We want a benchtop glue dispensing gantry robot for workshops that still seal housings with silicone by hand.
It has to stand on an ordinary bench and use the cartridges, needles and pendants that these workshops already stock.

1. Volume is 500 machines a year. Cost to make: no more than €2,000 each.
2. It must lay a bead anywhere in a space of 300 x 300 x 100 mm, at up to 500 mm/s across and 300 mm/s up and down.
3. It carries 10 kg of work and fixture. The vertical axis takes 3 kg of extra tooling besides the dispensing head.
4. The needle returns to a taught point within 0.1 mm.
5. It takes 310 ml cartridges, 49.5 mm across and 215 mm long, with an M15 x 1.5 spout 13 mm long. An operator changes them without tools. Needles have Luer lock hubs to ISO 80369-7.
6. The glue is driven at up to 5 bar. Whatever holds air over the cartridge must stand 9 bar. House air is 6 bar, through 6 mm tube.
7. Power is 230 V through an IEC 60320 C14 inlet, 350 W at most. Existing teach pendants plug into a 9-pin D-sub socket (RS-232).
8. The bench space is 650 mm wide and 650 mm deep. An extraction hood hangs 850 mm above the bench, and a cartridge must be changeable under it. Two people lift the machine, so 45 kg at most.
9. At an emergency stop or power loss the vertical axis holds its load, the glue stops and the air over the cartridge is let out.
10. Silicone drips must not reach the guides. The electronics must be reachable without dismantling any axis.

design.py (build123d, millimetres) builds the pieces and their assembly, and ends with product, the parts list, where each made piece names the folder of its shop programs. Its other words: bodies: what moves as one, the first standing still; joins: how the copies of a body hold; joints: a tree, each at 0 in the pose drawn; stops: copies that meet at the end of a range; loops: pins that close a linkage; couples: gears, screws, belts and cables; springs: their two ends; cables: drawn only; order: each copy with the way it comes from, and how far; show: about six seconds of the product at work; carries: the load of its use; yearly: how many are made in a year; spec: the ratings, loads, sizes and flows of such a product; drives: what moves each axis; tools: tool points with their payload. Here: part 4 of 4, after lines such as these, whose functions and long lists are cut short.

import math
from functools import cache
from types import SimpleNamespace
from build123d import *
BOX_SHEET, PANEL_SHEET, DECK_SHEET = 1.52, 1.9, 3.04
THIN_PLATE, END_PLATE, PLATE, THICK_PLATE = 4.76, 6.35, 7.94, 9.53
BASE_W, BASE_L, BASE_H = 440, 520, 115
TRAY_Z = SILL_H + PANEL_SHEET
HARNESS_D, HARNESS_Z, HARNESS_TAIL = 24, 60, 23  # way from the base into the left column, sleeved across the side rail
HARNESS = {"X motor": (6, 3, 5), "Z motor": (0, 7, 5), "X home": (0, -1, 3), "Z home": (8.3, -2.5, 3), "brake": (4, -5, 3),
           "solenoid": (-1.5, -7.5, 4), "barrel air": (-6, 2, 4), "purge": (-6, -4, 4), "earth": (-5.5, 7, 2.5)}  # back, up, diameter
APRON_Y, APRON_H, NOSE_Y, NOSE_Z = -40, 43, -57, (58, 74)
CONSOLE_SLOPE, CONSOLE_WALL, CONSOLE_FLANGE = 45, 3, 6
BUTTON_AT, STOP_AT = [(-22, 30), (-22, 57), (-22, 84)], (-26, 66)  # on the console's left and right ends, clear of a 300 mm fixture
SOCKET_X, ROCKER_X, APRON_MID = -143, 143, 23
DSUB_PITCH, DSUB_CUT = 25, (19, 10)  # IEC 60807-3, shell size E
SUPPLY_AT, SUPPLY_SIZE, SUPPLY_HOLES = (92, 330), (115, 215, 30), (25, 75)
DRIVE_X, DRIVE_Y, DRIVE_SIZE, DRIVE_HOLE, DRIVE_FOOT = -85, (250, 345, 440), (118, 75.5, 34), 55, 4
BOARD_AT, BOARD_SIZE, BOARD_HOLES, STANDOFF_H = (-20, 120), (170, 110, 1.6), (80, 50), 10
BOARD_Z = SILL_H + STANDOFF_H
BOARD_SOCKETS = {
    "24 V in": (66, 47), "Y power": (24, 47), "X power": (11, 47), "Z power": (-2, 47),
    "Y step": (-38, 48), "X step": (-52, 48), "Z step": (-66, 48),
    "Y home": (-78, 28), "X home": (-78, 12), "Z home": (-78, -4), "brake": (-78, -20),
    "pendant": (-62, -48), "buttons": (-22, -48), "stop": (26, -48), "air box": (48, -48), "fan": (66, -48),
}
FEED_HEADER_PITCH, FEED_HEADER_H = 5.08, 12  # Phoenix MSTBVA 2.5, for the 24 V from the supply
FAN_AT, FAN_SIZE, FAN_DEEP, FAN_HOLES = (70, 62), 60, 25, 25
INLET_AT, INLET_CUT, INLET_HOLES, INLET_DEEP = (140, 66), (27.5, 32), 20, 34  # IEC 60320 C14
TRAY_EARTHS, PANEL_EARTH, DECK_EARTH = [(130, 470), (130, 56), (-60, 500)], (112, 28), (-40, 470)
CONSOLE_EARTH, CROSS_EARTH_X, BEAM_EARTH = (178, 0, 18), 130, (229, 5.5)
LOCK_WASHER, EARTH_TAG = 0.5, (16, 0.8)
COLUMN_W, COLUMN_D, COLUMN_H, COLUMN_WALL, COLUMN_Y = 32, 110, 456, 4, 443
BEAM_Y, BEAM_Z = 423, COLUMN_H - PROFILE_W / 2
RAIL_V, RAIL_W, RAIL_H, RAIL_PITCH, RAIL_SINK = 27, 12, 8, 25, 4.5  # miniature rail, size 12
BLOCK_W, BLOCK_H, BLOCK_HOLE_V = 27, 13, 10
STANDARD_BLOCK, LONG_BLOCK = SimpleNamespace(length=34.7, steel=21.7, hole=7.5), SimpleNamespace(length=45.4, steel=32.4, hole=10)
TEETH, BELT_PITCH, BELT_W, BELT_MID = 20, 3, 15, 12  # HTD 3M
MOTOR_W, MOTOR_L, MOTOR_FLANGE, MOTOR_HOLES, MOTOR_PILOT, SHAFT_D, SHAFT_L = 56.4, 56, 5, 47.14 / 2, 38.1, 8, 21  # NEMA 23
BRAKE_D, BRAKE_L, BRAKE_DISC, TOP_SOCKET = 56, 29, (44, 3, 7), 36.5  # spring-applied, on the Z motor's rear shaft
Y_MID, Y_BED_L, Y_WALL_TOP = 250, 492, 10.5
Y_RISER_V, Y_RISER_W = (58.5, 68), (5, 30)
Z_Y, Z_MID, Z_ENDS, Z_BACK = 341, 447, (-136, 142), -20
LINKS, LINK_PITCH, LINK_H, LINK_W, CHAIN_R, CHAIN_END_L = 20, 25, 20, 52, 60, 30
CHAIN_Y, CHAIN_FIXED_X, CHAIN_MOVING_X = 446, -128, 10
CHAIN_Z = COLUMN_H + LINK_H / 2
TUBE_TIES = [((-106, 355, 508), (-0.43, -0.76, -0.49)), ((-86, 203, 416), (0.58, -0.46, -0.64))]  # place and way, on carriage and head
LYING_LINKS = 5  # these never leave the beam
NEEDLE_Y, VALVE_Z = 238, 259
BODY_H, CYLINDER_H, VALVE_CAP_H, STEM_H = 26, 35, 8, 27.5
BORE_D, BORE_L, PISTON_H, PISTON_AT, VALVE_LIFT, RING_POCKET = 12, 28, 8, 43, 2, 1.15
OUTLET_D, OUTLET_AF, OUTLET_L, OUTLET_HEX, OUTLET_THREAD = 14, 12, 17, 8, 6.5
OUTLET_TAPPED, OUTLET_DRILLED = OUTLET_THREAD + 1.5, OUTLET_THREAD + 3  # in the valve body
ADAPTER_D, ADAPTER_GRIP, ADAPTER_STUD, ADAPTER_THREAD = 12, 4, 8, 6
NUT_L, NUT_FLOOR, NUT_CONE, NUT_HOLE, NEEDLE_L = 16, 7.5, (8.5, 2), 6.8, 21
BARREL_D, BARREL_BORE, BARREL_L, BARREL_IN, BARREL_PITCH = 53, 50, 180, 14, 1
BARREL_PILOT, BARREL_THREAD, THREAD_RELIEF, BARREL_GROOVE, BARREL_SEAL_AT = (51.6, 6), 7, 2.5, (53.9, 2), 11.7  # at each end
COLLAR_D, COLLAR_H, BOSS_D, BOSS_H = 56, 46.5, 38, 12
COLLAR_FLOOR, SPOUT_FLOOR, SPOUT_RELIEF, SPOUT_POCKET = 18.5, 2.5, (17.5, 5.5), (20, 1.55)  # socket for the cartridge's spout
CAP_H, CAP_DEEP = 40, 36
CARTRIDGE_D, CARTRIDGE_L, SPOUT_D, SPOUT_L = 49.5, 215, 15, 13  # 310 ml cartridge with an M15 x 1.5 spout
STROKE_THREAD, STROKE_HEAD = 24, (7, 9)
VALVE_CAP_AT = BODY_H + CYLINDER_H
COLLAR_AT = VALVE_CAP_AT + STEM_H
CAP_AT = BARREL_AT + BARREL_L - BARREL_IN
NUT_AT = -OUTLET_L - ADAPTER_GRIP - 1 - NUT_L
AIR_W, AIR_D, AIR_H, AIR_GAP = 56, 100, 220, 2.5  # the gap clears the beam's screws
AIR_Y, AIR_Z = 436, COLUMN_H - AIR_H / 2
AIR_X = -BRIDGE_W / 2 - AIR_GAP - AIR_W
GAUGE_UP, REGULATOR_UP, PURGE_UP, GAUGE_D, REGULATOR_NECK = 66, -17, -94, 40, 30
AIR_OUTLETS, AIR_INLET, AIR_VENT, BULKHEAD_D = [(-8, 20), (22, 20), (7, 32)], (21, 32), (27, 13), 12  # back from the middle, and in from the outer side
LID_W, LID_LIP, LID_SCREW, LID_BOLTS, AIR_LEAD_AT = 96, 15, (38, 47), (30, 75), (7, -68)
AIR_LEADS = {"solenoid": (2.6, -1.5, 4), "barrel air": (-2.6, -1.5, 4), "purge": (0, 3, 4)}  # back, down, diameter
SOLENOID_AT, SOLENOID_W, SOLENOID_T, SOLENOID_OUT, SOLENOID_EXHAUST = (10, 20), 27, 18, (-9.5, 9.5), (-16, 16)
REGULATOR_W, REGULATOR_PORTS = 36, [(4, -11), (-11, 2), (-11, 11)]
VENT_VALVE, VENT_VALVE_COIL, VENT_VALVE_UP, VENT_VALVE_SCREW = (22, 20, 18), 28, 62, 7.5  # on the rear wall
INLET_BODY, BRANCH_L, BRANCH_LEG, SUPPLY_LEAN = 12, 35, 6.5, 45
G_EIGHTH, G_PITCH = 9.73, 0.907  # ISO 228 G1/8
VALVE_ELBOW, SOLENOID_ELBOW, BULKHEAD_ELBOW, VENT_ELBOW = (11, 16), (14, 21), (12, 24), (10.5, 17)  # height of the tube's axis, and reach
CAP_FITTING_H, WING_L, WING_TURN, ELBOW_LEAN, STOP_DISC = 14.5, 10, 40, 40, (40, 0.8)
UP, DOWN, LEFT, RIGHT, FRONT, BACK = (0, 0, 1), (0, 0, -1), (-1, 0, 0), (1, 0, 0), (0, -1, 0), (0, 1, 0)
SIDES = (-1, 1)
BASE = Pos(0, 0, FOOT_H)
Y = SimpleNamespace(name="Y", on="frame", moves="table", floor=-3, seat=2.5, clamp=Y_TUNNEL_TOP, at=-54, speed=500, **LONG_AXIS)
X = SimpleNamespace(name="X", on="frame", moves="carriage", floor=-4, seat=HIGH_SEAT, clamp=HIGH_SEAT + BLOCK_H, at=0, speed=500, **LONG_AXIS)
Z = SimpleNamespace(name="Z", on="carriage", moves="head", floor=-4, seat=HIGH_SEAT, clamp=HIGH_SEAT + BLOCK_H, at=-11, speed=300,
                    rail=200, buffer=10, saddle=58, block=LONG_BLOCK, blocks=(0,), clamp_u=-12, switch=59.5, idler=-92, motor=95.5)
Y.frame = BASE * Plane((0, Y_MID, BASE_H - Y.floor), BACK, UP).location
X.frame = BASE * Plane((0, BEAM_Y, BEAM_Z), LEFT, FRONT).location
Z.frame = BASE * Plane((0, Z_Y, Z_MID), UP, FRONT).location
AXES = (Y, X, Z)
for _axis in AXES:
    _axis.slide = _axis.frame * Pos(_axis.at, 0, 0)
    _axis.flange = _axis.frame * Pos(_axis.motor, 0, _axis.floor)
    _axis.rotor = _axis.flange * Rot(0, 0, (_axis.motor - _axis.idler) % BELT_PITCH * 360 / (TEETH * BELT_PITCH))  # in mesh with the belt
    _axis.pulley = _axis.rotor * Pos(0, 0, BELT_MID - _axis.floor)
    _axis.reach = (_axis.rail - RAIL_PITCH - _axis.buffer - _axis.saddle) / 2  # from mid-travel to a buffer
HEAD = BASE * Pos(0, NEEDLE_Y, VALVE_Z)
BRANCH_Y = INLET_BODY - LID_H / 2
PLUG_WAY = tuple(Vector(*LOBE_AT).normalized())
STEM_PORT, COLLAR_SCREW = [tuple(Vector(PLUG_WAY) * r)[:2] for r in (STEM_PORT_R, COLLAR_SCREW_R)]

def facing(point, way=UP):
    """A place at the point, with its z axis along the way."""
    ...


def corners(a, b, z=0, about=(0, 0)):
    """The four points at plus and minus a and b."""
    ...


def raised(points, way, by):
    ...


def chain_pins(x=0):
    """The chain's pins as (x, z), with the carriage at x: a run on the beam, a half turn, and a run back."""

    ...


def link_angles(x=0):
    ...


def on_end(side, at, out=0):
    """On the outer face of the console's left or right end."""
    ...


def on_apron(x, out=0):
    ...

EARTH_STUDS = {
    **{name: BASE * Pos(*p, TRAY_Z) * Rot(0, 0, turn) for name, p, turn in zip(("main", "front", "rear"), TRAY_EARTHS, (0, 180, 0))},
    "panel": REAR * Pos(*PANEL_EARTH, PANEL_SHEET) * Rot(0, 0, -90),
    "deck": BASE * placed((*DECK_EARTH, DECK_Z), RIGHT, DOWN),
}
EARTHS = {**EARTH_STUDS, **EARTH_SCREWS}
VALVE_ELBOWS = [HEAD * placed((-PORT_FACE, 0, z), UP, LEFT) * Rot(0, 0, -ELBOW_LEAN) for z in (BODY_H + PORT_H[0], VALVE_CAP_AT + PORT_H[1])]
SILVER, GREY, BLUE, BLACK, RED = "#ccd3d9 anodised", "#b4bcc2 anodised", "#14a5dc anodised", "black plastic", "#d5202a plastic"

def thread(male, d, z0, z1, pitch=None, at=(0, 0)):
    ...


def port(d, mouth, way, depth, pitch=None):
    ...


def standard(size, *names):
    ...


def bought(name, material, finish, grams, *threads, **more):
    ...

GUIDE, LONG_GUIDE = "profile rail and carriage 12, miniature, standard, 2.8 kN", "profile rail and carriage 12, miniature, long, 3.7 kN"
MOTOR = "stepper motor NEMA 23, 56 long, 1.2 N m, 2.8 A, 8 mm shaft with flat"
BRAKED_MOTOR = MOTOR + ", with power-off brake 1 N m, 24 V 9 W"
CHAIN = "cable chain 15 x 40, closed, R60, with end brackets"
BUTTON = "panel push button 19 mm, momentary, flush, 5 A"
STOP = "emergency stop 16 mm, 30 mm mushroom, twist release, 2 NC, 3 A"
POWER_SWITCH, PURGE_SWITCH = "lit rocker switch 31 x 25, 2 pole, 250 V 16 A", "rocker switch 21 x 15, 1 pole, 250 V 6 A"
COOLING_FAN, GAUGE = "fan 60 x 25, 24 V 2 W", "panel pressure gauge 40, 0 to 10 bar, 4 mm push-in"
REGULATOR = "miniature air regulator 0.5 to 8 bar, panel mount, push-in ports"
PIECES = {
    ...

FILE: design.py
    **standard("ISO7380 M4x35", "Fan screw"),
    **standard("ISO10642 M3x10", "Low clamp screw"),
    **standard("ISO4026 M3x3", "Flat set screw, thread lock", "Hub set screw, thread lock"),
    **standard("ISO4026 M4x4", "Valve plug screw, thread sealant"),
    **standard("ISO4026 M4x6", "Low jaw set screw, thread lock"),
    **standard("ISO4026 M4x12", "Jaw set screw, thread lock"),
    **standard("ISO4032 M4", "Earth nut"),
    **standard("ISO10511 M4", "Fan nut"),
    **standard("ISO4035 M5", "Stroke lock nut"),
    **standard("ISO4032 M3", "Solenoid nut"),
    **standard("ISO2338 3x22", "Flag pin"),
    **standard("ISO2338 4x10", "Saddle dowel", "Frame dowel", "Column dowel"),
    **standard("ISO2338 4x14", "Bed dowel"),
    **standard("ISO2338 5x24", "Idler pin"),
    **standard("CLINCH M3", "Inlet clinch nut", "Air box clinch nut"),
    **standard("CLINCH M4", "Tray clinch nut", "Hatch clinch nut", "Lip clinch nut", "Bracket clinch nut"),
    **standard("STUD M3x25", "Solenoid stud"),
    **standard("STUD M4x12", "Earth stud"),
    **standard("BEARING 685", "Bearing inner ring", "Bearing outer ring"),
    **{name: {"bought": f"ORING {size}", "material": "rubber FKM"} for name, size in
       (("Rod O-ring", "3x1.5"), ("Outlet O-ring", "3x1.5"), ("Feed O-ring", "4x1.5"), ("Adapter O-ring", "5x1.5"), ("Piston O-ring", "9x1.5"),
        ("Cylinder O-ring", "12x1.5"), ("Stem O-ring", "3x1"), ("Seat O-ring", "6x1"), ("Spout O-ring", "15x2"), ("Barrel O-ring", "51x1.5"))},
    "Foot": bought("rubber foot 30 x 15, screwed, with steel washer", "rubber", "black rubber", 10),
    "Slot nut": bought("slot nut M6, slot 6, with spring ball", "steel", "zinc steel", 6, thread(False, 6, 1.5, -4)),
    "Hole plug": bought("hole plug 12", "PA6", BLACK, 0.6, flexible=True),
    "Standoff": bought("hexagon standoff M3 x 10, female-female", "brass", "brass", 1.6, thread(False, 3, 0, STANDOFF_H)),
    "Air box spacer": bought("round spacer 4.3 x 8 x 2.5", "aluminium", "aluminium", 0.25),
    **{name: bought("toothed lock washer M4, DIN 6798 A", "steel", "zinc steel", 0.15) for name in ("Toothed washer", "Supply washer")},
    "Shim washer": bought("shim washer 5 x 7 x 0.5", "steel", "steel", 0.1),
    "Stroke seal washer": bought("thread seal washer M5, 5.2 x 9 x 1, with rubber lips that close the thread", "steel", "zinc steel", 0.3),
    "Collar seal washer": bought("self-centring bonded seal washer M4, 7 x 1", "steel", "zinc steel", 0.2),
    "Wing screw": bought("wing screw M4 x 10", "stainless steel", "stainless steel", 2.5, thread(True, 4, 0, -WING_L)),
    "Jack screw": bought("D-sub jack screw M3 x 7", "brass", "nickel", 0.9, thread(True, 3, 0, -7)),
    "Long rail": bought(GUIDE, "steel", "steel", 0.65 * Y.rail),
    "Short rail": bought(LONG_GUIDE, "steel", "steel", 0.65 * Z.rail),
    **{name: bought(guide, "steel", "steel", grams, *[thread(False, 3, BLOCK_H, BLOCK_H - 3.5, at=p) for p in corners(kind.hole, BLOCK_HOLE_V)])
       for name, guide, kind, grams in (("Guide block", GUIDE, STANDARD_BLOCK, 34), ("Long guide block", LONG_GUIDE, LONG_BLOCK, 54))},
    "Large buffer": bought("polyurethane buffer 20 x 10, with steel bush", "TPU", "black rubber", 3.6),
    "Small buffer": bought("polyurethane buffer 10 x 10, with steel bush", "TPU", "black rubber", 0.8),
    "Motor end caps": bought(MOTOR, "aluminium", "aluminium", 130),
    "Motor stator": bought(MOTOR, "steel", "black paint", 370),
    "Motor rotor": bought(MOTOR, "steel", "steel", 200),
    "Z motor end caps": bought(BRAKED_MOTOR, "aluminium", "aluminium", 130),
    "Z motor stator": bought(BRAKED_MOTOR, "steel", "black paint", 370),
    "Z motor rotor": bought(BRAKED_MOTOR, "steel", "steel", 220),
    "Z motor brake": bought(BRAKED_MOTOR, "steel", "black paint", 310),
    "Motor pulley": bought("timing pulley HTD 3M, 20 teeth, 15 wide, bore 8, without hub", "aluminium", "aluminium", 10,
                           *[port(3, raised([(0, 0, 0)], way, 8)[0], way, 4.5) for way in (RIGHT, BACK)]),
    "Idler pulley": bought("timing idler HTD 3M, 20 teeth, 15 wide, for two 685 bearings", "aluminium", "aluminium", 8),
    "Long belt": bought("timing belt HTD 900-3M-15", "rubber", "black rubber", 33, flexible=True),
    "Short belt": bought("timing belt HTD 435-3M-15", "rubber", "black rubber", 17, flexible=True),
    "Home sensor": bought("slot photo sensor 24 V NPN, 6 mm gap, with lead and plug", "PBT", BLACK, 1.6),
    **{name: bought(CHAIN, "PA6", BLACK, grams) for name, grams in (("Chain link", 9), ("Chain fixed end", 6), ("Chain moving end", 6))},
    "Push button": bought(BUTTON, "stainless steel", "stainless steel", 25, thread(True, 19, 0, -16, 1)),
    "Push button nut": bought("panel nut M19 x 1", "brass", "nickel", 3.5, thread(False, 19, 0, 3, 1)),
    "Emergency stop": bought(STOP, "PA6", BLACK, 10, thread(True, 16, 0, -14, 1)),
    "Emergency stop head": bought(STOP, "PA6", RED, 7),
    "Emergency stop nut": bought("panel nut M16 x 1", "brass", "nickel", 2.8, thread(False, 16, 0, 3, 1)),
    "Emergency stop disc": bought("yellow legend disc 40 x 16", "PC", "#f2d21b plastic", 1),
    "Power switch": bought(POWER_SWITCH, "PA6", BLACK, 11.2),
    "Power rocker": bought(POWER_SWITCH, "PC", RED, 2),
    "Purge switch": bought(PURGE_SWITCH, "PA6", BLACK, 3.2),
    "Purge rocker": bought(PURGE_SWITCH, "PC", RED, 0.6),
    "Pendant socket": bought("D-sub socket, 9 pin, solder cups", "PBT", BLACK, 6, *[thread(False, 3, 0, -4, at=(s * DSUB_PITCH / 2, 0)) for s in SIDES]),
    "Mains inlet": bought("IEC C14 inlet with line filter and fuse T4A, 250 V 6 A", "PA6", BLACK, 45),
    "Fan": bought(COOLING_FAN, "PBT", BLACK, 38),
    "Fan rotor": bought(COOLING_FAN, "PBT", BLACK, 26),
    "Earth tag": bought("insulated ring lug M4 for two earth wires", "copper", "blue plastic", 1),
    "Power supply": bought("enclosed power supply 230 V to 24 V 14.6 A 350 W", "aluminium", "aluminium",
                           760, *[thread(False, 4, 0, 5, at=p) for p in corners(*SUPPLY_HOLES)]),
    "Stepper driver": bought("microstepping driver 20-50 V, 4.2 A peak", "aluminium", "black paint", 280),
    "Glue cartridge": bought("silicone cartridge 310 ml, full", "HDPE", "white plastic", 360, thread(True, SPOUT_D, -2, -SPOUT_L)),
    "Needle": bought("dispensing needle 16 G, steel Luer lock hub", "stainless steel", "stainless steel", 2),
    "Valve elbow": bought("push-in elbow M5, 6 mm tube", "PBT", BLACK, 4, thread(True, 5, 0, -4)),
    "Air valve elbow": bought("push-in elbow M5, 4 mm tube", "PBT", BLACK, 3.5, thread(True, 5, 0, -4)),
    "Cap fitting": bought("push-in fitting M5, 4 mm tube", "brass", "nickel", 5, thread(True, 5, 0, -4)),
    "Solenoid elbow": bought("push-in elbow G1/8, 6 mm tube", "PBT", BLACK, 9, thread(True, G_EIGHTH, 0, -6, G_PITCH)),
    "Silencer": bought("sintered silencer G1/8", "brass", "brass", 8, thread(True, G_EIGHTH, 0, -6, G_PITCH)),
    **{name: bought(f"push-in bulkhead elbow M12 x 1, {tube} mm tube", "PBT", BLACK, 12, thread(True, BULKHEAD_D, 0, -14, 1))
       for name, tube in (("Bulkhead elbow", 6), ("Small bulkhead elbow", 4))},
    "Air inlet": bought("push-in bulkhead fitting M12 x 1, 6 mm tube to female G1/8", "brass", "nickel", 18,
                        thread(True, BULKHEAD_D, 0, 11, 1), thread(False, G_EIGHTH, -INLET_BODY, 8 - INLET_BODY, G_PITCH)),
    "Air branch": bought("push-in Y fitting G1/8, two 6 mm tubes", "PBT", BLACK, 14, thread(True, G_EIGHTH, 0, -6, G_PITCH)),
    "Bulkhead nut": bought("bulkhead nut M12 x 1", "brass", "nickel", 1.5, thread(False, BULKHEAD_D, 0, 3, 1)),
    "Harness grommet": bought("split multi-cable sleeve grommet 24, nine cables", "rubber", "black rubber", 14),
    "Lead grommet": bought("split multi-cable grommet 13, three cables", "rubber", "black rubber", 1.8),
    "Slot grommet": bought("oval rubber grommet 26 x 15, 4 mm panel", "rubber", "black rubber", 0.9),
    "Beam grommet": bought("rubber grommet 20, 4 mm panel", "rubber", "black rubber", 0.9),
    "Lead tie": bought("cable tie 2.5 x 100, nylon, 80 N", "PA6", BLACK, 0.2, flexible=True),
    "Tube tie": bought("cable tie 2.5 x 160, nylon, 80 N", "PA6", "white plastic", 0.2, flexible=True),
    "Vent grommet": bought("rubber grommet 12 x 8", "rubber", "black rubber", 0.8),
    "Solenoid valve": bought("solenoid valve 5/2 G1/8, 24 V 3 W", "aluminium", "aluminium", 120,
                             *[port(G_EIGHTH, (s * SOLENOID_W / 2, y, -SOLENOID_T / 2), (s, 0, 0), 8, G_PITCH)
                               for s, row in zip(SIDES, (SOLENOID_OUT, (0, *SOLENOID_EXHAUST))) for y in row]),
    "Barrel air valve": bought("solenoid valve 3/2 M5, direct acting, normally closed, 0 to 10 bar, 24 V 3 W", "aluminium", "aluminium", 70,
                               *[port(5, (0, s * VENT_VALVE[1] / 2, VENT_VALVE[2] / 2), (0, s, 0), 6) for s in SIDES],
                               *[thread(False, 3, 0, 6, at=(s * VENT_VALVE_SCREW, 0)) for s in SIDES]),
    "Gauge case": bought(GAUGE, "steel", "chrome", 66, thread(True, GAUGE_D, 0, -20, 1)),
    "Gauge dial": bought(GAUGE, "aluminium", "white paint", 2),
    "Gauge pointer": bought(GAUGE, "aluminium", "black paint", 0.1),
    "Gauge window": bought(GAUGE, "PC", "clear", 1.4),
    "Gauge nut": bought("panel ring nut M40 x 1", "aluminium", "aluminium", 5, thread(False, GAUGE_D, 0, 5, 1)),
    "Regulator": bought(REGULATOR, "aluminium", BLACK, 110, thread(True, REGULATOR_NECK, 0, 11, 1.5)),
    "Regulator knob": bought(REGULATOR, "POM", BLACK, 15),
    "Regulator nut": bought("panel ring nut M30 x 1.5", "POM", BLACK, 5, thread(False, REGULATOR_NECK, 0, 8, 1.5)),
}
for _name, _threads in {
    "Barrel": [thread(True, BARREL_D, z, z + BARREL_THREAD, 1) for z in (BARREL_IN - BARREL_THREAD, BARREL_L - BARREL_IN)],
    "Barrel cap": [thread(False, BARREL_D, 0, BARREL_THREAD, 1)],
    "Collar": [thread(False, BARREL_D, COLLAR_H, COLLAR_H - BARREL_THREAD, 1),
               thread(False, SPOUT_D, COLLAR_FLOOR - SPOUT_POCKET[1], SPOUT_FLOOR + SPOUT_RELIEF[1])],
    "Valve cap": [thread(False, 5, VALVE_CAP_H, 0)],
    "Stroke screw": [thread(True, 5, 0, STROKE_THREAD - 1.5)],
    "Valve body": [thread(False, 10, 0, OUTLET_TAPPED)],
    "Outlet": [thread(True, 10, OUTLET_THREAD, 1.6), thread(False, 6, -OUTLET_L, ADAPTER_STUD + 2 - OUTLET_L)],
    "Luer adapter": [thread(True, 6, ADAPTER_STUD, 1.6), thread(True, 10, -ADAPTER_GRIP - ADAPTER_THREAD, -ADAPTER_GRIP - 1.6)],
    "Needle nut": [thread(False, 10, NUT_L, NUT_L - 7)],
}.items():
    PIECES[_name]["threads"] = _threads


# ---------------------------------------------------------------- order of assembly


def named(name, last, first=1):
    return [f"{name}-{k}" for k in range(first, last + 1)]


SPECIAL = {  # shared pieces that come in two sizes: the name and the set, for Y, X and Z
    "Rail": [("Long rail", 0), ("Long rail", 1), ("Short rail", 0)],
    "Belt": [("Long belt", 0), ("Long belt", 1), ("Short belt", 0)],
    "Buffer": [("Large buffer", 0), ("Large buffer", 1), ("Small buffer", 0)],
    "Belt clamp": [("Low belt clamp", 0), ("Belt clamp", 0), ("Belt clamp", 1)],
    "Clamp screw": [("Low clamp screw", 0), ("Clamp screw", 0), ("Clamp screw", 1)],
    "Jaw screw": [("Low jaw set screw, thread lock", 0), ("Jaw set screw, thread lock", 0), ("Jaw set screw, thread lock", 1)],
    "Guide block": [("Guide block", 0), ("Guide block", 1), ("Long guide block", 0)],
    **{f"Motor {part}": [(f"Motor {part}", 0), (f"Motor {part}", 1), (f"Z motor {part}", 0)] for part in ("end caps", "stator", "rotor")},
}


def own(axis, name, count=1):
    """The copies of a shared piece that belong to one axis; the count may depend on the axis."""
    number = count if callable(count) else lambda _: count
    name, index = SPECIAL[name][AXES.index(axis)] if name in SPECIAL else (name, AXES.index(axis))
    before = sum(number(a) for a in AXES[:index])
    return named(name, before + number(axis), before + 1)


def one(axis, name):
    return own(axis, name)[0]


def where(frame, point=(0, 0, 0)):
    return [round(c, 3) for c in (frame * Pos(*point)).position]


def toward(frame, way):
    return [round(a - b, 3) for a, b in zip((frame * Pos(*way)).position, frame.position)]


def put(names, way=UP, travel=70):
    return {"put": [names] if isinstance(names, str) else names, "from": list(way), "travel": travel}


def from_both_sides(name, count, way=RIGHT, travel=30):
    return [put(named(name, count // 2), [-c for c in way], travel), put(named(name, count, count // 2 + 1), way, travel)]


def group(name, way, travel, first, *steps):
    return [{"group": name, "steps": [{"put": [first] if isinstance(first, str) else first}, *steps]}, put("@" + name, way, travel)]


def copies_in(steps):
    return [name for step in steps for name in (copies_in(step["steps"]) if "group" in step else step["put"]) if name[0] != "@"]


def guide_blocks(axis):
    return own(axis, "Guide block", lambda a: 2 * len(a.blocks))


def block_screws(axis):
    return own(axis, "Block screw", lambda a: 8 * len(a.blocks))


def motor_steps(axis):
    """The pulley is set on the bench, and passes through the bore for the motor's pilot."""
    u, v, w, back = [toward(axis.rotor, way) for way in (RIGHT, BACK, UP, DOWN)]
    motor = [one(axis, part) for part in ("Motor end caps", "Motor stator", "Motor rotor")] + ["Z motor brake-1"] * (axis is Z)
    return [
        *group(f"{axis.name} motor", back, 100, motor, put(one(axis, "Motor pulley"), w),
               put(one(axis, "Flat set screw, thread lock"), v), put(one(axis, "Hub set screw, thread lock"), u)),
        put(own(axis, "Motor screw", 4), back),
    ]


def drive_steps(axis):
    """Rails, blocks, idler, belt and home sensor, into the open profile."""
    u, end, w, back = [toward(axis.frame, way) for way in (RIGHT, LEFT, UP, DOWN)]
    inner, outer, shims = [own(axis, name, 2) for name in ("Bearing inner ring", "Bearing outer ring", "Shim washer")]
    return [
        put(own(axis, "Rail", 2), w), put(own(axis, "Rail screw", lambda a: 2 * (a.rail // RAIL_PITCH - 2)), w),
        put(guide_blocks(axis), u, axis.rail), put(own(axis, "Buffer", 4), w), put(own(axis, "Buffer screw", 4), w),
        put(one(axis, "Home sensor"), w), put(own(axis, "Sensor screw", 2), w),
        put(one(axis, "Idler fork"), w),
        *group(f"{axis.name} idler", u, 25, one(axis, "Idler pulley"),
               put([inner[0], outer[0]], back), put(one(axis, "Idler spacer"), w), put([inner[1], outer[1]], w), put(shims[0], back), put(shims[1], w)),
        *group(f"{axis.name} belt clamp", w, 70, one(axis, "Belt clamp"), put(one(axis, "Flag pin"), u)),
        # The endless belt is really looped round the idler before its pin is pressed in on the bench, then slipped over the motor's pulley
        {"put": own(axis, "Belt"), "in_place": "wound"},
        put(one(axis, "Idler pin"), w), put(one(axis, "Clamp jaw"), w),
        put(one(axis, "Tension anchor"), w), put(own(axis, "Anchor screw", 2), w), put(one(axis, "Tension screw"), end, 30), put(own(axis, "Fork screw", 2), w),
    ]


def saddle_screws(axis):
    return [put(names, toward(axis.frame, UP)) for names in (block_screws(axis), own(axis, "Clamp screw", 2), own(axis, "Jaw screw"))]


def riders(axis):
    """What the belt of an axis moves, but for the saddle and the load on it."""
    return [*guide_blocks(axis), *copies_in(saddle_screws(axis)), *[one(axis, name) for name in ("Belt clamp", "Clamp jaw", "Flag pin")]]


def earth_steps(*names):
    """Toothed washer, lug, and the nut or screw of each of these earth points."""
    steps = []
    for name in names:
        k = list(EARTHS).index(name) + 1
        fastener = f"Earth nut-{k}" if name in EARTH_STUDS else f"Earth screw-{k - len(EARTH_STUDS)}"
        steps += [put(copy, toward(EARTHS[name], UP), 30) for copy in (f"Toothed washer-{k}", f"Earth tag-{k}", fastener)]
    return steps


BASE_STEPS = [
    {"put": ["Right side rail-1"]}, put("Front tie-1", FRONT), put("Left side rail-1", LEFT), put(named("Front tie screw", 2)),
    put(named("Frame dowel", 6)), *from_both_sides("Column dowel", 4), put("Cross member-1"), put(named("Cross member screw", 4)),
    put(named("Foot", 4), DOWN), put(named("Foot screw", 4), DOWN),
    *group("console", FRONT, 70, "Console-1",

           put(["Power switch-1", "Power rocker-1"], FRONT), put("Pendant socket-1", BACK, 12), put(named("Jack screw", 2), FRONT),
           *group("left console end", LEFT, 70, "Left console end-1",
                  put(named("Push button", 3), LEFT), put(named("Push button nut", 3), RIGHT)),
           *group("right console end", RIGHT, 70, "Right console end-1", put("Emergency stop disc-1", RIGHT),
                  put(["Emergency stop-1", "Emergency stop head-1"], RIGHT), put("Emergency stop nut-1", LEFT)),
           *from_both_sides("Console end screw", 10), *earth_steps("console")),
    put(named("Console top screw", 4), BACK), put(named("Console low screw", 3), BACK, 20), *earth_steps("frame"),
    put(named("Cross member", 3, 2)), put(named("Cross member screw", 12, 5)), put(named("Bed dowel", 2)), put("Harness grommet-1", RIGHT, 20),
    *group("deck", UP, 70, "Deck-1", put("Earth stud-5"), *earth_steps("deck")), put(named("Slot nut", 8), BACK, 130),
]
TABLE_STEPS = [put("Table-1"), put(named("Table screw", 4))]
Y_STEPS = [
    *group("Y unit", UP, 120, "Y bed-1", *motor_steps(Y)), put(named("Y bed screw", 6)), *drive_steps(Y), put("Y saddle-1"), *saddle_screws(Y),
    *from_both_sides("Y end plate", 2, BACK), *from_both_sides("Y end screw", 4, BACK), put("Y cover-1"),
    *from_both_sides("Y cover screw", 4, BACK), *TABLE_STEPS,
]
X_SADDLE_STEPS = group("X saddle", FRONT, 70, "X saddle-1", put(named("Saddle dowel", 2), FRONT))
BRIDGE_STEPS = [
    put("Left column-1", LEFT), put("Right column-1", RIGHT), *from_both_sides("Column screw", 8, travel=50), *from_both_sides("Hole plug", 8),
    *group("X unit", UP, 120, "Beam-1", put("Slot grommet-1"), put("Beam grommet-1", DOWN), *earth_steps("beam"),
           *motor_steps(X), *drive_steps(X), *X_SADDLE_STEPS, *saddle_screws(X)),
    *from_both_sides("Beam screw", 12, LEFT), put(named("Column cap", 2)), put(named("Column cap screw", 4)),
    put("X cover-1", FRONT), put(named("X cover screw", 4), FRONT), *from_both_sides("Accessory screw", 4),
]
Z_STEPS = [
    put("Z housing-1", FRONT), put(named("Z housing screw", 4), FRONT), *motor_steps(Z),
    *group("motor box", BACK, 70, "Motor box-1", put("Motor box floor-1", DOWN), put(named("Box floor screw", 4), DOWN),
           *group("chain bracket", BACK, 30, "Chain bracket-1", put(named("Bracket clinch nut", 2), DOWN)), put(named("Bracket screw", 2), BACK)),
    put(named("Motor box screw", 4), FRONT), *drive_steps(Z), put("Z saddle-1", FRONT), *saddle_screws(Z),
    *group("Z top plate", UP, 70, "Z top plate-1", put("Belt keeper-1", DOWN), put(named("Keeper screw", 2))), put(named("Z top screw", 8)), put("Z bottom plate-1", DOWN), put(named("Z bottom screw", 4), DOWN),
    put("Z cover-1", FRONT), put(named("Z cover screw", 4), FRONT),
]
CHAIN_STEPS = [
    put(["Chain fixed end-1", "Chain moving end-1"]), put(named("Chain screw", 4)),
    # The chain is bought linked up; only its first and last cheeks are sprung over the pins, once the leads and tubes are drawn through
    *[{"put": named("Chain link", LINKS)[k::2], "in_place": "opened"} for k in (0, 1)],
    put("Beam hatch-1", BACK), put(named("Beam hatch screw", 4), BACK),
]
HEAD_STEPS = [
    put("Tool plate-1", FRONT), put(named("Tool plate screw", 4), FRONT),
    *group("head bracket", FRONT, 70, "Head back plate-1", put(["Foot plate-1", "Ring plate-1"], FRONT), put(named("Head plate screw", 4), BACK)),
    put(named("Head washer", 2), FRONT), put(named("Head screw", 2), FRONT),
    *group("valve", UP, 170, "Valve body-1",
           put("Valve plug screw, thread sealant-1", PLUG_WAY),
           *group("seat", DOWN, 70, "Valve seat-1", put("Seat O-ring-1")), *group("outlet", DOWN, 70, "Outlet-1", put("Outlet O-ring-1")),
           put(["Rod O-ring-1", "Feed O-ring-1"]), put("Gland spacer-1"), put("Rod O-ring-2"), put("Valve cylinder-1"),
           *group("piston", UP, 70, "Valve rod-1", put("Valve piston-1"), put("Piston O-ring-1")),
           put("Valve spring-1"), put(["Cylinder O-ring-1", "Feed O-ring-2"]), put("Valve cap-1"), put(named("Valve tie screw", 3), DOWN, 90),
           put("Stroke seal washer-1"), *group("stroke screw", UP, 40, "Stroke screw-1", put("Stroke lock nut-1", DOWN)),
           put("Stem O-ring-1")),
    *group("collar", UP, 70, "Collar-1", put("Spout O-ring-1"), put("Barrel O-ring-1")), put("Collar seal washer-1"), put("Collar screw-1"),
    put(named("Wing screw", 2), FRONT), put(named("Valve elbow", 2), LEFT),
    put("Adapter O-ring-1", DOWN, 20), put("Luer adapter-1", DOWN, 20), put("Needle-1", DOWN, 20), put("Needle nut-1", DOWN, 40),
    put("Barrel-1"), put("Glue cartridge-1", UP, 230),
    *group("barrel cap", UP, 70, "Barrel cap-1", put("Barrel O-ring-2", DOWN), put("Cap fitting-1")),
]
AIR_STEPS = [
    put(["Lead grommet-1", *named("Air box spacer", 4)], LEFT),
    *group("air box back", LEFT, 70, "Air box back-1", put(named("Air box clinch nut", 2), UP, 20),
           put(named("Air box clinch nut", 4, 3), DOWN, 20), put(named("Solenoid stud", 2), RIGHT),
           *group("solenoid", LEFT, 70, "Solenoid valve-1", put(named("Silencer", 2), BACK),
                  put(named("Solenoid elbow", 2), FRONT), put("Solenoid elbow-3", BACK)),
           put(named("Solenoid nut", 2), LEFT)),
    put(named("Air box back screw", 4), LEFT),
    *group("air box", LEFT, 80, "Air box-1",
           put(["Gauge case-1", "Gauge dial-1", "Gauge pointer-1", "Gauge window-1"], FRONT), put("Gauge nut-1", BACK, 35),
           put(["Regulator-1", "Regulator knob-1"], BACK, 42), put("Regulator nut-1", FRONT), put(["Purge switch-1", "Purge rocker-1"], FRONT),
           put([*named("Bulkhead elbow", 2), "Small bulkhead elbow-1"]), put(named("Bulkhead nut", 3), DOWN, 15),
           *group("air inlet", UP, 20, "Air inlet-1", put("Air branch-1")), put("Bulkhead nut-4", DOWN), put("Vent grommet-1", DOWN),
           *group("barrel air valve", RIGHT, 70, "Barrel air valve-1", *from_both_sides("Air valve elbow", 2)), put(named("Air valve screw", 2), BACK)),
    *from_both_sides("Air box screw", 4, UP),
    {"put": named("Lead tie", 2) + named("Tube tie", 2), "in_place": "tied"},
]
REAR_STEPS = [
    *group("tray", BACK, BASE_L, "Floor tray-1", put(named("Tray clinch nut", 6), DOWN), put(named("Hatch clinch nut", 4)),
           put(named("Lip clinch nut", 2), FRONT, 20), put(named("Earth stud", 3), DOWN), *earth_steps("main", "front", "rear"),
           put("Power supply-1"), put(named("Supply washer", 4), DOWN), put(named("Supply screw", 4), DOWN),
           put(named("Stepper driver", 3)), put(named("Driver screw", 6)),
           *group("hatch", DOWN, 70, "Board hatch-1", put(named("Standoff", 7)), put(named("Standoff screw", 7), DOWN),
                  put("Controller board-1"), put(named("Board screw", 7))),
           put(named("Hatch screw", 4), DOWN)),
    *group("rear panel", BACK, 70, "Rear panel-1", put(named("Inlet clinch nut", 2), FRONT), put("Mains inlet-1", BACK), put(named("Inlet screw", 2), BACK),
           put("Earth stud-4", BACK), *earth_steps("panel"),
           put(["Fan-1", "Fan rotor-1"], FRONT), put(named("Fan screw", 4), BACK), put(named("Fan nut", 4), FRONT)),
    put(named("Rear panel screw", 4), BACK), put(named("Tray screw", 2), BACK),
]


# ---------------------------------------------------------------- bodies and joints

FREE_LINKS = range(LYING_LINKS + 1, LINKS + 1)
LINK_BEND = 30  # as far as a link folds on the last
BODIES = {
    "frame": [],
    "valve rod": ["Valve rod-1", "Valve piston-1", "Piston O-ring-1"],
    **{f"{a.name} rotor": [one(a, name) for name in ("Motor rotor", "Motor pulley", "Flat set screw, thread lock", "Hub set screw, thread lock")] for a in AXES},
    **{f"{a.name} idler": [one(a, "Idler pulley"), *own(a, "Bearing outer ring", 2)] for a in AXES},
    **{f"link {k}": [f"Chain link-{k}"] for k in FREE_LINKS},
}
for _body, _names in (
    ("table", [*riders(Y), "Y saddle-1", *copies_in(TABLE_STEPS)]),
    ("head", [*riders(Z), "Z saddle-1", *copies_in(HEAD_STEPS), "Tube tie-2"]),
    ("carriage", [*riders(X), *copies_in(X_SADDLE_STEPS + Z_STEPS), "Chain moving end-1", *named("Chain screw", 4, 3), "Lead tie-2", "Tube tie-1"]),
):
    BODIES[_body] = [name for name in _names if not any(name in taken for taken in BODIES.values())]


def link_bends(x=0):
    angles = link_angles(x)
    return [b - a for a, b in zip([0, *angles], angles)]


def chain_pin(k):
    x, z = chain_pins()[k]
    return where(BASE, (x, CHAIN_Y, z))


def stroke(axis):
    """From buffer to buffer: the rated travel, and a few millimetres of overrun at each end."""
    return [s * axis.reach - axis.at for s in SIDES]


JOINTS = [
    *[{"name": a.name, "type": "slide", "on": a.on, "moves": a.moves, "at": where(a.slide, (0, 0, a.seat + RAIL_H)),
       "axis": toward(a.frame, RIGHT), "range": stroke(a)} for a in AXES],
    *[{"name": f"{a.name} {part}", "type": "hinge", "on": a.on, "moves": f"{a.name} {part}",
       "at": where(a.frame, (u, 0, BELT_MID)), "axis": toward(a.frame, UP)}
      for a in AXES for part, u in (("rotor", a.motor), ("idler", a.idler))],
    {"name": "valve", "type": "slide", "on": "head", "moves": "valve rod", "at": where(HEAD, (0, 0, PISTON_AT)), "axis": list(UP), "range": [0, VALVE_LIFT]},
    *[{"name": f"chain {k}", "type": "hinge", "on": f"link {k - 1}" if k - 1 in FREE_LINKS else "frame",
       "moves": f"link {k}", "at": chain_pin(k - 1), "axis": list(FRONT),
       "range": [-link_bends()[k - 1] - (k - 1 in FREE_LINKS), LINK_BEND - link_bends()[k - 1]], "limp": True} for k in FREE_LINKS],
]


def traverse(start, end, step=10):
    ahead = step if end > start else -step
    return [{"move": {"X": u, **{f"chain {k}": round(link_bends(-u)[k - 1] - link_bends()[k - 1], 3) for k in FREE_LINKS if k not in (LINKS - 7, LINKS)}},
             "seconds": 0.05, "steady": True} for u in range(start + ahead, end + ahead, ahead)]


def move(seconds, **joints):
    return {"move": joints, "seconds": seconds}


TABLE_MID = NEEDLE_Y - Y_MID - Y.at  # Y with the table's middle under the needle
SHOW = [
    move(0.6, Y=TABLE_MID + 60, Z=25), *traverse(0, 80), move(0.5, Z=-41), move(0.1, valve=VALVE_LIFT),
    *traverse(80, -80), move(0.7, Y=TABLE_MID - 60), *traverse(-80, 80), move(0.7, Y=TABLE_MID + 60),
    move(0.1, valve=0), move(0.5, Z=25), *traverse(80, 0), move(0.7, Y=-90), move(0.5, Y=0, Z=0),
]


# ---------------------------------------------------------------- cables and tubes


def mark(body, point, way):
    return [body, where(BASE, tuple(point)), [round(c, 3) for c in Vector(way).normalized()]]


def laid(body, d, *points):
    """Straight runs between the points, joined by bends of a little over three diameters."""
    points = [Vector(p) for p in points]
    ways = [(b - a).normalized() for a, b in zip(points, points[1:])]
    marks = [(points[0], ways[0])]
    for corner, a, b in zip(points[1:], ways, ways[1:]):
        reach = 3.1 * d * math.tan(math.radians(a.get_angle(b)) / 2)
        marks += [(corner - a * reach, a), (corner + b * reach, b)]
    marks.append((points[-1], ways[-1]))
    return [mark(body, *m) for m, after in zip(marks, [*marks[1:], None]) if not after or (after[0] - m[0]).dot(m[1]) > 1]


def hung(body, *points):
    """A free curve through all the points but the first and the last, which only aim it."""
    return [mark(body, p, (Vector(p) - Vector(a)).normalized() + (Vector(b) - Vector(p)).normalized()) for a, p, b in zip(points, points[1:], points[2:])]


def in_chain(lane):
    pins = [Vector(x, lane, z) for x, z in chain_pins()]
    return [mark(f"link {k}" if k in FREE_LINKS else "frame", (pins[k - 1] + pins[k]) / 2, pins[k] - pins[k - 1]) for k in range(LYING_LINKS, LINKS + 1)]


def cable(d, finish, *runs):
    return {"d": d, "finish": finish, "through": [m for run in runs for m in run]}


def lead(d, finish, *points):
    return cable(d, finish, laid("frame", d, *points))


def socket(name, height, header=0):
    """Up from a plug on the controller board, or from the mouth of a header so high."""
    x, y, _ = Vector(BOARD_AT) + Vector(BOARD_SOCKETS[name])
    return [(x, y, BOARD_Z + BOARD_SIZE[2] + header), (x, y, height)]


def driver(axis, x, height):
    """Up from a terminal of an axis' stepper driver."""
    y = DRIVE_Y[AXES.index(axis)] - DRIVE_SIZE[1] / 2 + 6
    return [(DRIVE_X + x, y, TRAY_Z + 24), (DRIVE_X + x, y, height)]


def supply(terminal, height):
    """Up from a terminal of the power supply, counted from the mains side."""
    x, y = SUPPLY_AT[0] + (4 - terminal) * 9.5, SUPPLY_AT[1] - SUPPLY_SIZE[1] / 2 + 8
    return [(x, y, TRAY_Z + 16), (x, y, height)]


def inlet(x, z, y):
    """Forward from a tab of the mains inlet."""
    return [(INLET_AT[0] + x, depth, INLET_AT[1] + z) for depth in (INLET_TAGS, y)]


def lug(name, clear, side=0):
    """Straight out of an earth lug, in the middle or as one of two wires."""
    return [where(BASE.inverse() * EARTHS[name], (-EARTH_TAG[0] - gap, 1.3 * side, 2.8)) for gap in (0, clear)]


def up_column(name, x):
    """From the base, through the left side rail, to the foot of the column."""
    y, z, _ = HARNESS[name]
    return [(-165, COLUMN_Y + y, HARNESS_Z + z), (x, COLUMN_Y + y, HARNESS_Z + z)]


def in_air_box(*points):
    return [(AIR_X + z, AIR_Y + x, AIR_Z + y) for x, y, z in points]


def behind(place, point, clear):
    """From a tag behind the console, straight back."""
    return [(BASE.inverse() * place * Pos(*point) * Pos(0, 0, -gap)).position for gap in (0, clear)]


def into_elbow(k):
    height, reach = VALVE_ELBOW
    return [["head", where(VALVE_ELBOWS[k], (reach - 1, 0, height)), toward(VALVE_ELBOWS[k], LEFT)]]


def in_tie(k, across):
    place = facing(*TUBE_TIES[k])
    side = Vector(TUBE_TIES[k][1]).cross(Vector(UP)).normalized()
    return [mark(("carriage", "head")[k], place.position + side * across[0] + side.cross(Plane(place).z_dir) * across[1], TUBE_TIES[k][1])]


def to_head(lane, across, *points):
    """From the chain under the leads and round the Z unit, as one of three tubes that lie close in two ties."""
    dip = (CHAIN_OUT - 11, LANES[lane], CHAIN_TOP - 7)
    return [mark("carriage", dip, (-1, 0, -1)), *hung("carriage", dip, *points, TUBE_TIES[0][0]), *in_tie(0, across), *in_tie(1, across)]


def to_carriage(lane, d, finish, in_frame, turn, *in_box):
    """Up through the beam's slot, through the chain, and forward into the notch of the motor box."""
    y, up = LANES[lane], (d - 3) / 2
    return cable(d, finish, laid("frame", d, *in_frame, (in_frame[-1][0] + 4 * up, y, CHAIN_Z + up), (CHAIN_IN, y, CHAIN_Z + up)), in_chain(y),
                 laid("carriage", d, (CHAIN_OUT, y, CHAIN_TOP), (turn, y, CHAIN_TOP), *in_box))


def to_air_box(name, pin, height, corner, x, *points):
    """From the board up the left column, and through its grommet."""
    back, down, d = AIR_LEADS[name]
    (_, y, z), = in_air_box((AIR_LEAD_AT[0] + back, AIR_LEAD_AT[1] - down, 0))
    return lead(d, GREY_LEAD, *raised(socket("air box", height), RIGHT, pin), (*corner, height), *up_column(name, x), (x, y, z), *in_air_box(*points))


LANES = dict(close=430, barrel=436.5, lift=443, brake=450.8, motor=455, sensor=459.2)
CHAIN_IN, CHAIN_OUT, CHAIN_TOP = CHAIN_FIXED_X - CHAIN_END_L, CHAIN_MOVING_X - CHAIN_END_L, CHAIN_Z + 2 * CHAIN_R

Z_SOCKETS = Z_MID + Z.motor + TOP_SOCKET
INLET_TAGS, ROCKER_TABS = BASE_L + PANEL_SHEET - INLET_DEEP - 8, APRON_Y + 26
REGULATOR_BACK, VENT_PORT = BOX_SHEET + REGULATOR_W - AIR_D / 2, AIR_D / 2 - BOX_SHEET - VENT_VALVE[2] / 2
LIVE, NEUTRAL, EARTH = "brown plastic", "blue plastic", "green plastic"
GREY_LEAD, BLACK_LEAD, BLUE_TUBE = "grey plastic", "black rubber", "#1440b4 plastic"


def air_line(k, lane):
    """From an elbow on the air box, along the beam and through the chain."""
    (x, y, z), = in_air_box((AIR_OUTLETS[k][0], AIR_H / 2 + BULKHEAD_ELBOW[0], AIR_OUTLETS[k][1] + BULKHEAD_ELBOW[1] - 1))
    return [mark("frame", (x, y, z), RIGHT), mark("frame", (-246, y, z), RIGHT), mark("frame", (-195, lane, CHAIN_Z), RIGHT),
            *in_chain(lane), mark("carriage", (CHAIN_OUT + 6, lane, CHAIN_TOP), LEFT)]


# Rails
#   230 V, 2 A: fused and filtered inlet, two-pole rocker, power supply; earth from the inlet to rear panel and tray,
#     and from the tray to supply, console, frame, deck and beam.
#   24 V, 14.6 A: power supply to the controller board, which fuses it at 7.5 A and feeds the fan and the home sensors.
#   24 V switched, 6 A: two relays in series on the board, each held in through one contact of the emergency stop, feed the three drivers.
#     The processor reads both back, and closes them only on the start button, the second once a resistor has charged the drivers.
#   5 V, 1 A and 3.3 V, 0.3 A: converter and regulator on the board, for the step signals, the pendant port and the processor.
# Loads
#   X, Y and Z motor, 2.8 A a phase: each has its 4.2 A driver, by a 4 x 0.5 mm2 cable; X up the left column, Z on through the chain.
#   Drivers: power from the board by 2 x 1 mm2, step, direction and enable by 4 x 0.14 mm2.
#   Z brake, 0.38 A: a MOSFET output behind the stop's first contact, by 2 x 0.25 mm2 beside the Z motor's cable. It closes in 20 ms.
#   Home sensors: 3 x 0.14 mm2 to filtered inputs of the board, beside their motors' cables.
#   Solenoid valve and barrel air valve, 0.13 A each: MOSFET outputs behind the stop's second contact; purge switch: an input; all by twin leads up the left column.
#   Push buttons: inputs; emergency stop: the relays' coils; pendant socket: RS-232; fan: 24 V; each by its own lead.
# Plugs on the board: only leads of one pin-out share a series and a pin count
#   24 V in: Phoenix MSTB 2, 12 A. Drivers' power: JST VH 2, 10 A.
#   JST XH, 3 A: brake 2, home sensors 3, step signals 4, emergency stop 5, air box 6. JST PH, 2 A: fan 2, pendant 4, buttons 6.
# Lacing, the spare length that lets the tray be drawn out and hatch, deck, rear panel and air box be laid aside, the mains cord and the pendant aren't drawn
CABLES = [
    # Mains: the rocker's upper pole breaks the neutral and its lower one the live; all four wires end in straight insulated receptacles.
    *[lead(2.5, colour, *start, (ROCKER_X + x, y, APRON_MID + z), (ROCKER_X + x, ROCKER_TABS, APRON_MID + z)) for colour, start, x, y, z in (
        (NEUTRAL, inlet(-7, 3, 120), 10, 30, 5.5), (LIVE, inlet(7, 3, 120), 10, 45, -5.5),
        (NEUTRAL, supply(1, 52), 0, 40, 5.5), (LIVE, supply(0, 47), 0, 30, -5.5))],
    lead(2.5, EARTH, *inlet(0, 7, 452), (96, 462, 34), *lug("main", 18, 1)[::-1]),
    lead(2.5, EARTH, *inlet(0, 9, 468), (PANEL_EARTH[0], 468, PANEL_EARTH[1] + 28), *lug("panel", 12)[::-1]),
    lead(2.5, EARTH, *supply(2, 46), (90, 450, 46), *lug("main", 24, -1)[::-1]),
    lead(2.5, EARTH, *lug("front", 17, 1), (172, 30, 50), *lug("console", 16)[::-1]),
    lead(2.5, EARTH, *lug("front", 17, -1), (166, 50, 70), *lug("frame", 16)[::-1]),
    lead(2.5, EARTH, *lug("rear", 14, -1), *lug("deck", 34)[::-1]),
    lead(2.5, EARTH, *lug("rear", 74, 1), (-150, 480, 74), *up_column("earth", -BEAM_EARTH[0]), *lug("beam", 9)[::-1]),
    *[lead(2.5, colour, *supply(k, height), *raised(socket("24 V in", height, FEED_HEADER_H)[::-1], RIGHT, s * FEED_HEADER_PITCH / 2))
      for k, s, height, colour in ((8, -1, 48, "red plastic"), (4, 1, 52, "black plastic"))],
    *[lead(4, GREY_LEAD, *socket(f"{a.name} power", 50), *driver(a, 40, 50)[::-1]) for a in AXES],
    *[lead(3, GREY_LEAD, *socket(f"{a.name} step", z), *driver(a, -26, z)[::-1]) for a, z in zip(AXES, (46, 50, 54))],
    lead(5, BLACK_LEAD, *driver(Y, 16, 58), (0, 330, 66), (0, Y_MID + Y.motor - MOTOR_W / 2 - 3, 66)),
    lead(5, BLACK_LEAD, *driver(X, 16, 63), *up_column("X motor", -239), (-239, 459.5, 340), (-239, 459.5, 372), (-205, 464, 372),
         (-160, 476, 374), (-160, 476, BEAM_Z), (MOTOR_W / 2 + 3 - X.motor, 476, BEAM_Z)),
    to_carriage("motor", 5, BLACK_LEAD, [*driver(Z, 16, 68), *up_column("Z motor", -239), (-240, 454, 340), (-240, 454, 372), (-181, 455, 372)],
                -35.6, (-35, 394, Z_SOCKETS), (-8, 394, Z_SOCKETS)),
    to_carriage("brake", 3, GREY_LEAD, [*socket("brake", 51), (-146, 190, 51), *up_column("brake", -233), (-237, 449, 340), (-237, 449, 372), (-171, 450.8, 372)],
                -30, (-30, 406, CHAIN_TOP), (-5, 406, Z_SOCKETS)),
    to_carriage("sensor", 3, GREY_LEAD, [*socket("Z home", 59), (-155, 200, 59), *up_column("Z home", -233), (-233, 458, 340), (-233, 458, 371), (-171, 459.2, 371)],
                -39.3, (-39.3, 380, CHAIN_TOP), (-36, 380, 511.5), (0, 380, 511.5), (0, 359, 511.2), (0, Z_Y, Z_MID + Z.switch + 0.5)),
    lead(3, GREY_LEAD, *socket("Y home", 82), (0, Y_MID + Y.switch, 82), (0, Y_MID + Y.switch, BASE_H - Y.floor)),
    lead(3, GREY_LEAD, *socket("X home", 55), (-150, 200, 55), *up_column("X home", -232), (-233, 451, 376),
         (-X.switch + 6, 442, 376), (-X.switch, 442, BEAM_Z), (-X.switch, BEAM_Y, BEAM_Z)),
    to_air_box("solenoid", -5, 62, (-150, 130), -235, (9.6, -66.5, 42), (9.6, SOLENOID_AT[1] - 68, 42)),
    to_air_box("barrel air", 0, 67, (-156, 120), -235, (4.4, -66.5, 4), (28, -35, 4), (28, 60, 4), (40, 90, 4), (40, 90, 18.5)),
    to_air_box("purge", 5, 71, (-161, 110), -233, (7, -71, 42), (-12, PURGE_UP, 28.5), (-31, PURGE_UP, 28.5)),
    *[lead(4, GREY_LEAD, *behind(on_end(-1, p), (4.75, 0, -37), 18), (-152, 8, z), *raised(socket("buttons", z), RIGHT, dx)[::-1])
      for p, dx, z in zip(BUTTON_AT, (-5, 0, 5), (46, 52, 58))],
    lead(4, GREY_LEAD, *behind(on_end(1, STOP_AT, STOP_DISC[1]), (3.5, 3.5, -35), 20), *socket("stop", 56)[::-1]),
    lead(3, GREY_LEAD, *behind(on_apron(SOCKET_X, -CONSOLE_WALL), (0, 0, -9), 6), (SOCKET_X, -9, 38), (SOCKET_X, 20, 40), *socket("pendant", 40)[::-1]),
    *[lead(1.6, colour, *raised([*socket("fan", 76), (FAN_AT[0] - 27, 440, 76), (FAN_AT[0] - 27, BASE_L - FAN_DEEP, 76)], RIGHT, s * 1.25))
      for s, colour in zip(SIDES, ("red plastic", BLACK))],

    # Air: the inlet feeds the solenoid valve, which lifts and closes the dispensing valve, and the regulator, which feeds the gauge
    # and the barrel air valve. That vents the barrel between jobs, at an emergency stop and with the power off.
    lead(6, BLUE_TUBE, *in_air_box((14.5, BRANCH_Y + BRANCH_L, 32), (14.5, -28, 32), (REGULATOR_BACK, -28, 32))),
    lead(6, BLUE_TUBE, *in_air_box((27.5, BRANCH_Y + BRANCH_L, 32), (27.5, -52, 32), (37.5, -22, 24), (37.5, -1.5, 24), (37.5, 5.5, 31))),
    lead(6, BLUE_TUBE, *in_air_box((-17.5, 29.5, 24.5), (-17.5, 29.5, 5.5), (-14, 58, 5.5), (-8, 85, 20), (-8, 96, 20))),
    lead(6, BLACK, *in_air_box((-17.5, 10.5, 24.5), (-17.5, 10.5, 5.5), (18, 45, 5.5), (22, 85, 20), (22, 96, 20))),
    lead(4, "clear", *in_air_box((REGULATOR_BACK, -15, 17), (VENT_PORT, -15, 17), (VENT_PORT, 30, 7.5), (VENT_PORT, 46, 7.5))),
    lead(4, "clear", *in_air_box((VENT_PORT + 1 - VENT_ELBOW[1], VENT_VALVE_UP, 48.5), (7, VENT_VALVE_UP, 48.5), (7, 89, 32), (7, 96, 32))),
    lead(4, "clear", *in_air_box((REGULATOR_BACK, -6, 17), (2, -6, 17), (2, GAUGE_UP, 28), (-20, GAUGE_UP, 28))),
    cable(6, BLUE_TUBE, air_line(0, LANES["close"]), to_head("close", (0, 3.05), (-52, 424, 561)),
          hung("head", TUBE_TIES[1][0], (-43, 200, 375), (-25, 226, 338)), into_elbow(1)),
    cable(6, BLACK, air_line(1, LANES["lift"]), to_head("lift", (0, -3.05), (-52, 432, 556)),
          hung("head", TUBE_TIES[1][0], (-42, 200, 360), (-25, 226, 311)), into_elbow(0)),
    cable(4, "#d8dde0 plastic", air_line(2, LANES["barrel"]), to_head("barrel", (4.05, 0), (-57, 429, 560)),
          hung("head", (-80, 195, 402), (-62, 181, 412), (-45, 175, 445), (-31, 172, 495), (-15, 170, 565), (-6, 203, 612), (0, 245, 615)),
          [mark("head", (0, NEEDLE_Y, VALVE_Z + CAP_AT + CAP_H + CAP_FITTING_H - 1), DOWN)]),
]

product = {
    "name": "Benchtop glue dispensing gantry robot",
    "yearly": 500,
    "pieces": PIECES,
    "bodies": BODIES,
    "joins": [
        *[[name, host, "press"] for host, names in {
            "Floor tray-1": named("Tray clinch nut", 6) + named("Hatch clinch nut", 4) + named("Lip clinch nut", 2) + named("Earth stud", 3),
            "Rear panel-1": [*named("Inlet clinch nut", 2), "Earth stud-4"], "Deck-1": ["Earth stud-5"],
            "Chain bracket-1": named("Bracket clinch nut", 2),
            "Air box back-1": named("Air box clinch nut", 4) + named("Solenoid stud", 2),
            "X saddle-1": named("Saddle dowel", 2), "Valve piston-1": ["Valve rod-1"],
            "Left side rail-1": named("Frame dowel", 3) + named("Column dowel", 2), "Cross member-3": named("Bed dowel", 2),
            "Right side rail-1": named("Frame dowel", 6, 4) + named("Column dowel", 4, 3),
            **{one(a, "Idler fork"): own(a, "Idler pin") for a in AXES}, **{one(a, "Belt clamp"): own(a, "Flag pin") for a in AXES},
            **{one(a, "Idler pulley"): own(a, "Bearing outer ring", 2) for a in AXES},
        }.items() for name in names],
        *[[f"Gauge {part}-1", "Gauge case-1", "press"] for part in ("dial", "pointer", "window")], ["Regulator knob-1", "Regulator-1", "press"],
        *[[name, "Left column-1", "snap"] for name in named("Hole plug", 4)],
        *[[name, "Right column-1", "snap"] for name in named("Hole plug", 8, 5)],
        ["Slot grommet-1", "Beam-1", "snap"], ["Beam grommet-1", "Beam-1", "snap"],
        ["Lead tie-1", "Chain fixed end-1", "tie"], ["Lead tie-2", "Chain moving end-1", "tie"],
        ["Power switch-1", "Console-1", "snap"], ["Purge switch-1", "Air box-1", "snap"],
        ["Vent grommet-1", "Air box-1", "snap"], ["Harness grommet-1", "Left side rail-1", "snap"], ["Lead grommet-1", "Left column-1", "snap"],
    ],
    "joints": JOINTS,
    "stops": [
        *[{"joint": a.name, "at": end, "between": [f"{a.name} saddle-1", buffer]} for a in AXES for end, buffer in zip(stroke(a), own(a, "Buffer", 4)[::2])],
        {"joint": "valve", "at": 0, "between": ["Valve rod-1", "Valve seat-1"]},
        {"joint": "valve", "at": VALVE_LIFT, "between": ["Valve rod-1", "Stroke screw-1"]},
    ],
    "loops": [{"between": [f"link {LINKS}", "carriage"], "at": chain_pin(LINKS), "axis": list(BACK)}],
    "couples": [
        *[{"follows": f"{a.name} rotor", "drive": a.name, "ratio": -360 / (TEETH * BELT_PITCH),
           "between": [one(a, "Motor pulley"), one(a, "Clamp jaw")], "belt": one(a, "Belt")} for a in AXES],
        *[{"follows": f"{a.name} idler", "drive": f"{a.name} rotor", "between": [one(a, "Idler pulley"), one(a, "Motor pulley")], "belt": one(a, "Belt")}
          for a in AXES],
    ],
    "springs": [
        {"copy": "Valve spring-1", "from": ["head", where(HEAD, (0, 0, VALVE_CAP_AT))], "to": ["valve rod", where(HEAD, (0, 0, PISTON_AT + PISTON_H))]},
    ],
    "drives": [
        # 1.2 N m on a pitch radius of 9.55 mm gives 125 N at rest, and about half of that at full speed.
        # Z's brake holds 1 N m, or 105 N, against the 49 N of head and payload.
        *[{"joint": a.name, "by": [one(a, "Motor stator"), one(a, "Motor rotor")], "rated": 60, "peak": 125, "speed": a.speed, "brake": a is Z} for a in AXES],
        # 5 and 6 bar under the 12 mm piston, less its 3 mm rod; the spring takes 22 to 30 N of that.
        {"joint": "valve", "by": ["Valve cylinder-1", "Valve piston-1"], "rated": 53, "peak": 64, "speed": 200},
    ],
    "tools": [
        {"on": "Needle-1", "at": where(HEAD, (0, 0, NUT_AT - NEEDLE_L)), "payload_kg": 3},
        {"on": "Table-1", "at": where(Y.slide, (0, 0, Y_RISER_W[1] + PLATE)), "payload_kg": 10},
    ],
    "carries": [{"on": ["Table-1"], "newtons": 100}, {"on": ["Tool plate-1"], "newtons": 30}],
    "cables": CABLES,
    "order": BASE_STEPS + Y_STEPS + BRIDGE_STEPS + Z_STEPS + CHAIN_STEPS + HEAD_STEPS + AIR_STEPS + REAR_STEPS,
    "show": SHOW,
    "spec": {
        "grams": 37500,
        "volts": 230, "watts": 350,
        "loads": [{"in": "Barrel-1", "bar": 9}],
        "flows": [{"of": "silicone glue", "bar": 5, "in": where(HEAD, (*STEM_PORT, COLLAR_AT + 1)),
                   "out": where(HEAD, (0, 0, NUT_AT - NEEDLE_L + 1)),
                   "open": {"valve": VALVE_LIFT}, "shut": {"valve": 0}, "bore": 1}],
    },
}
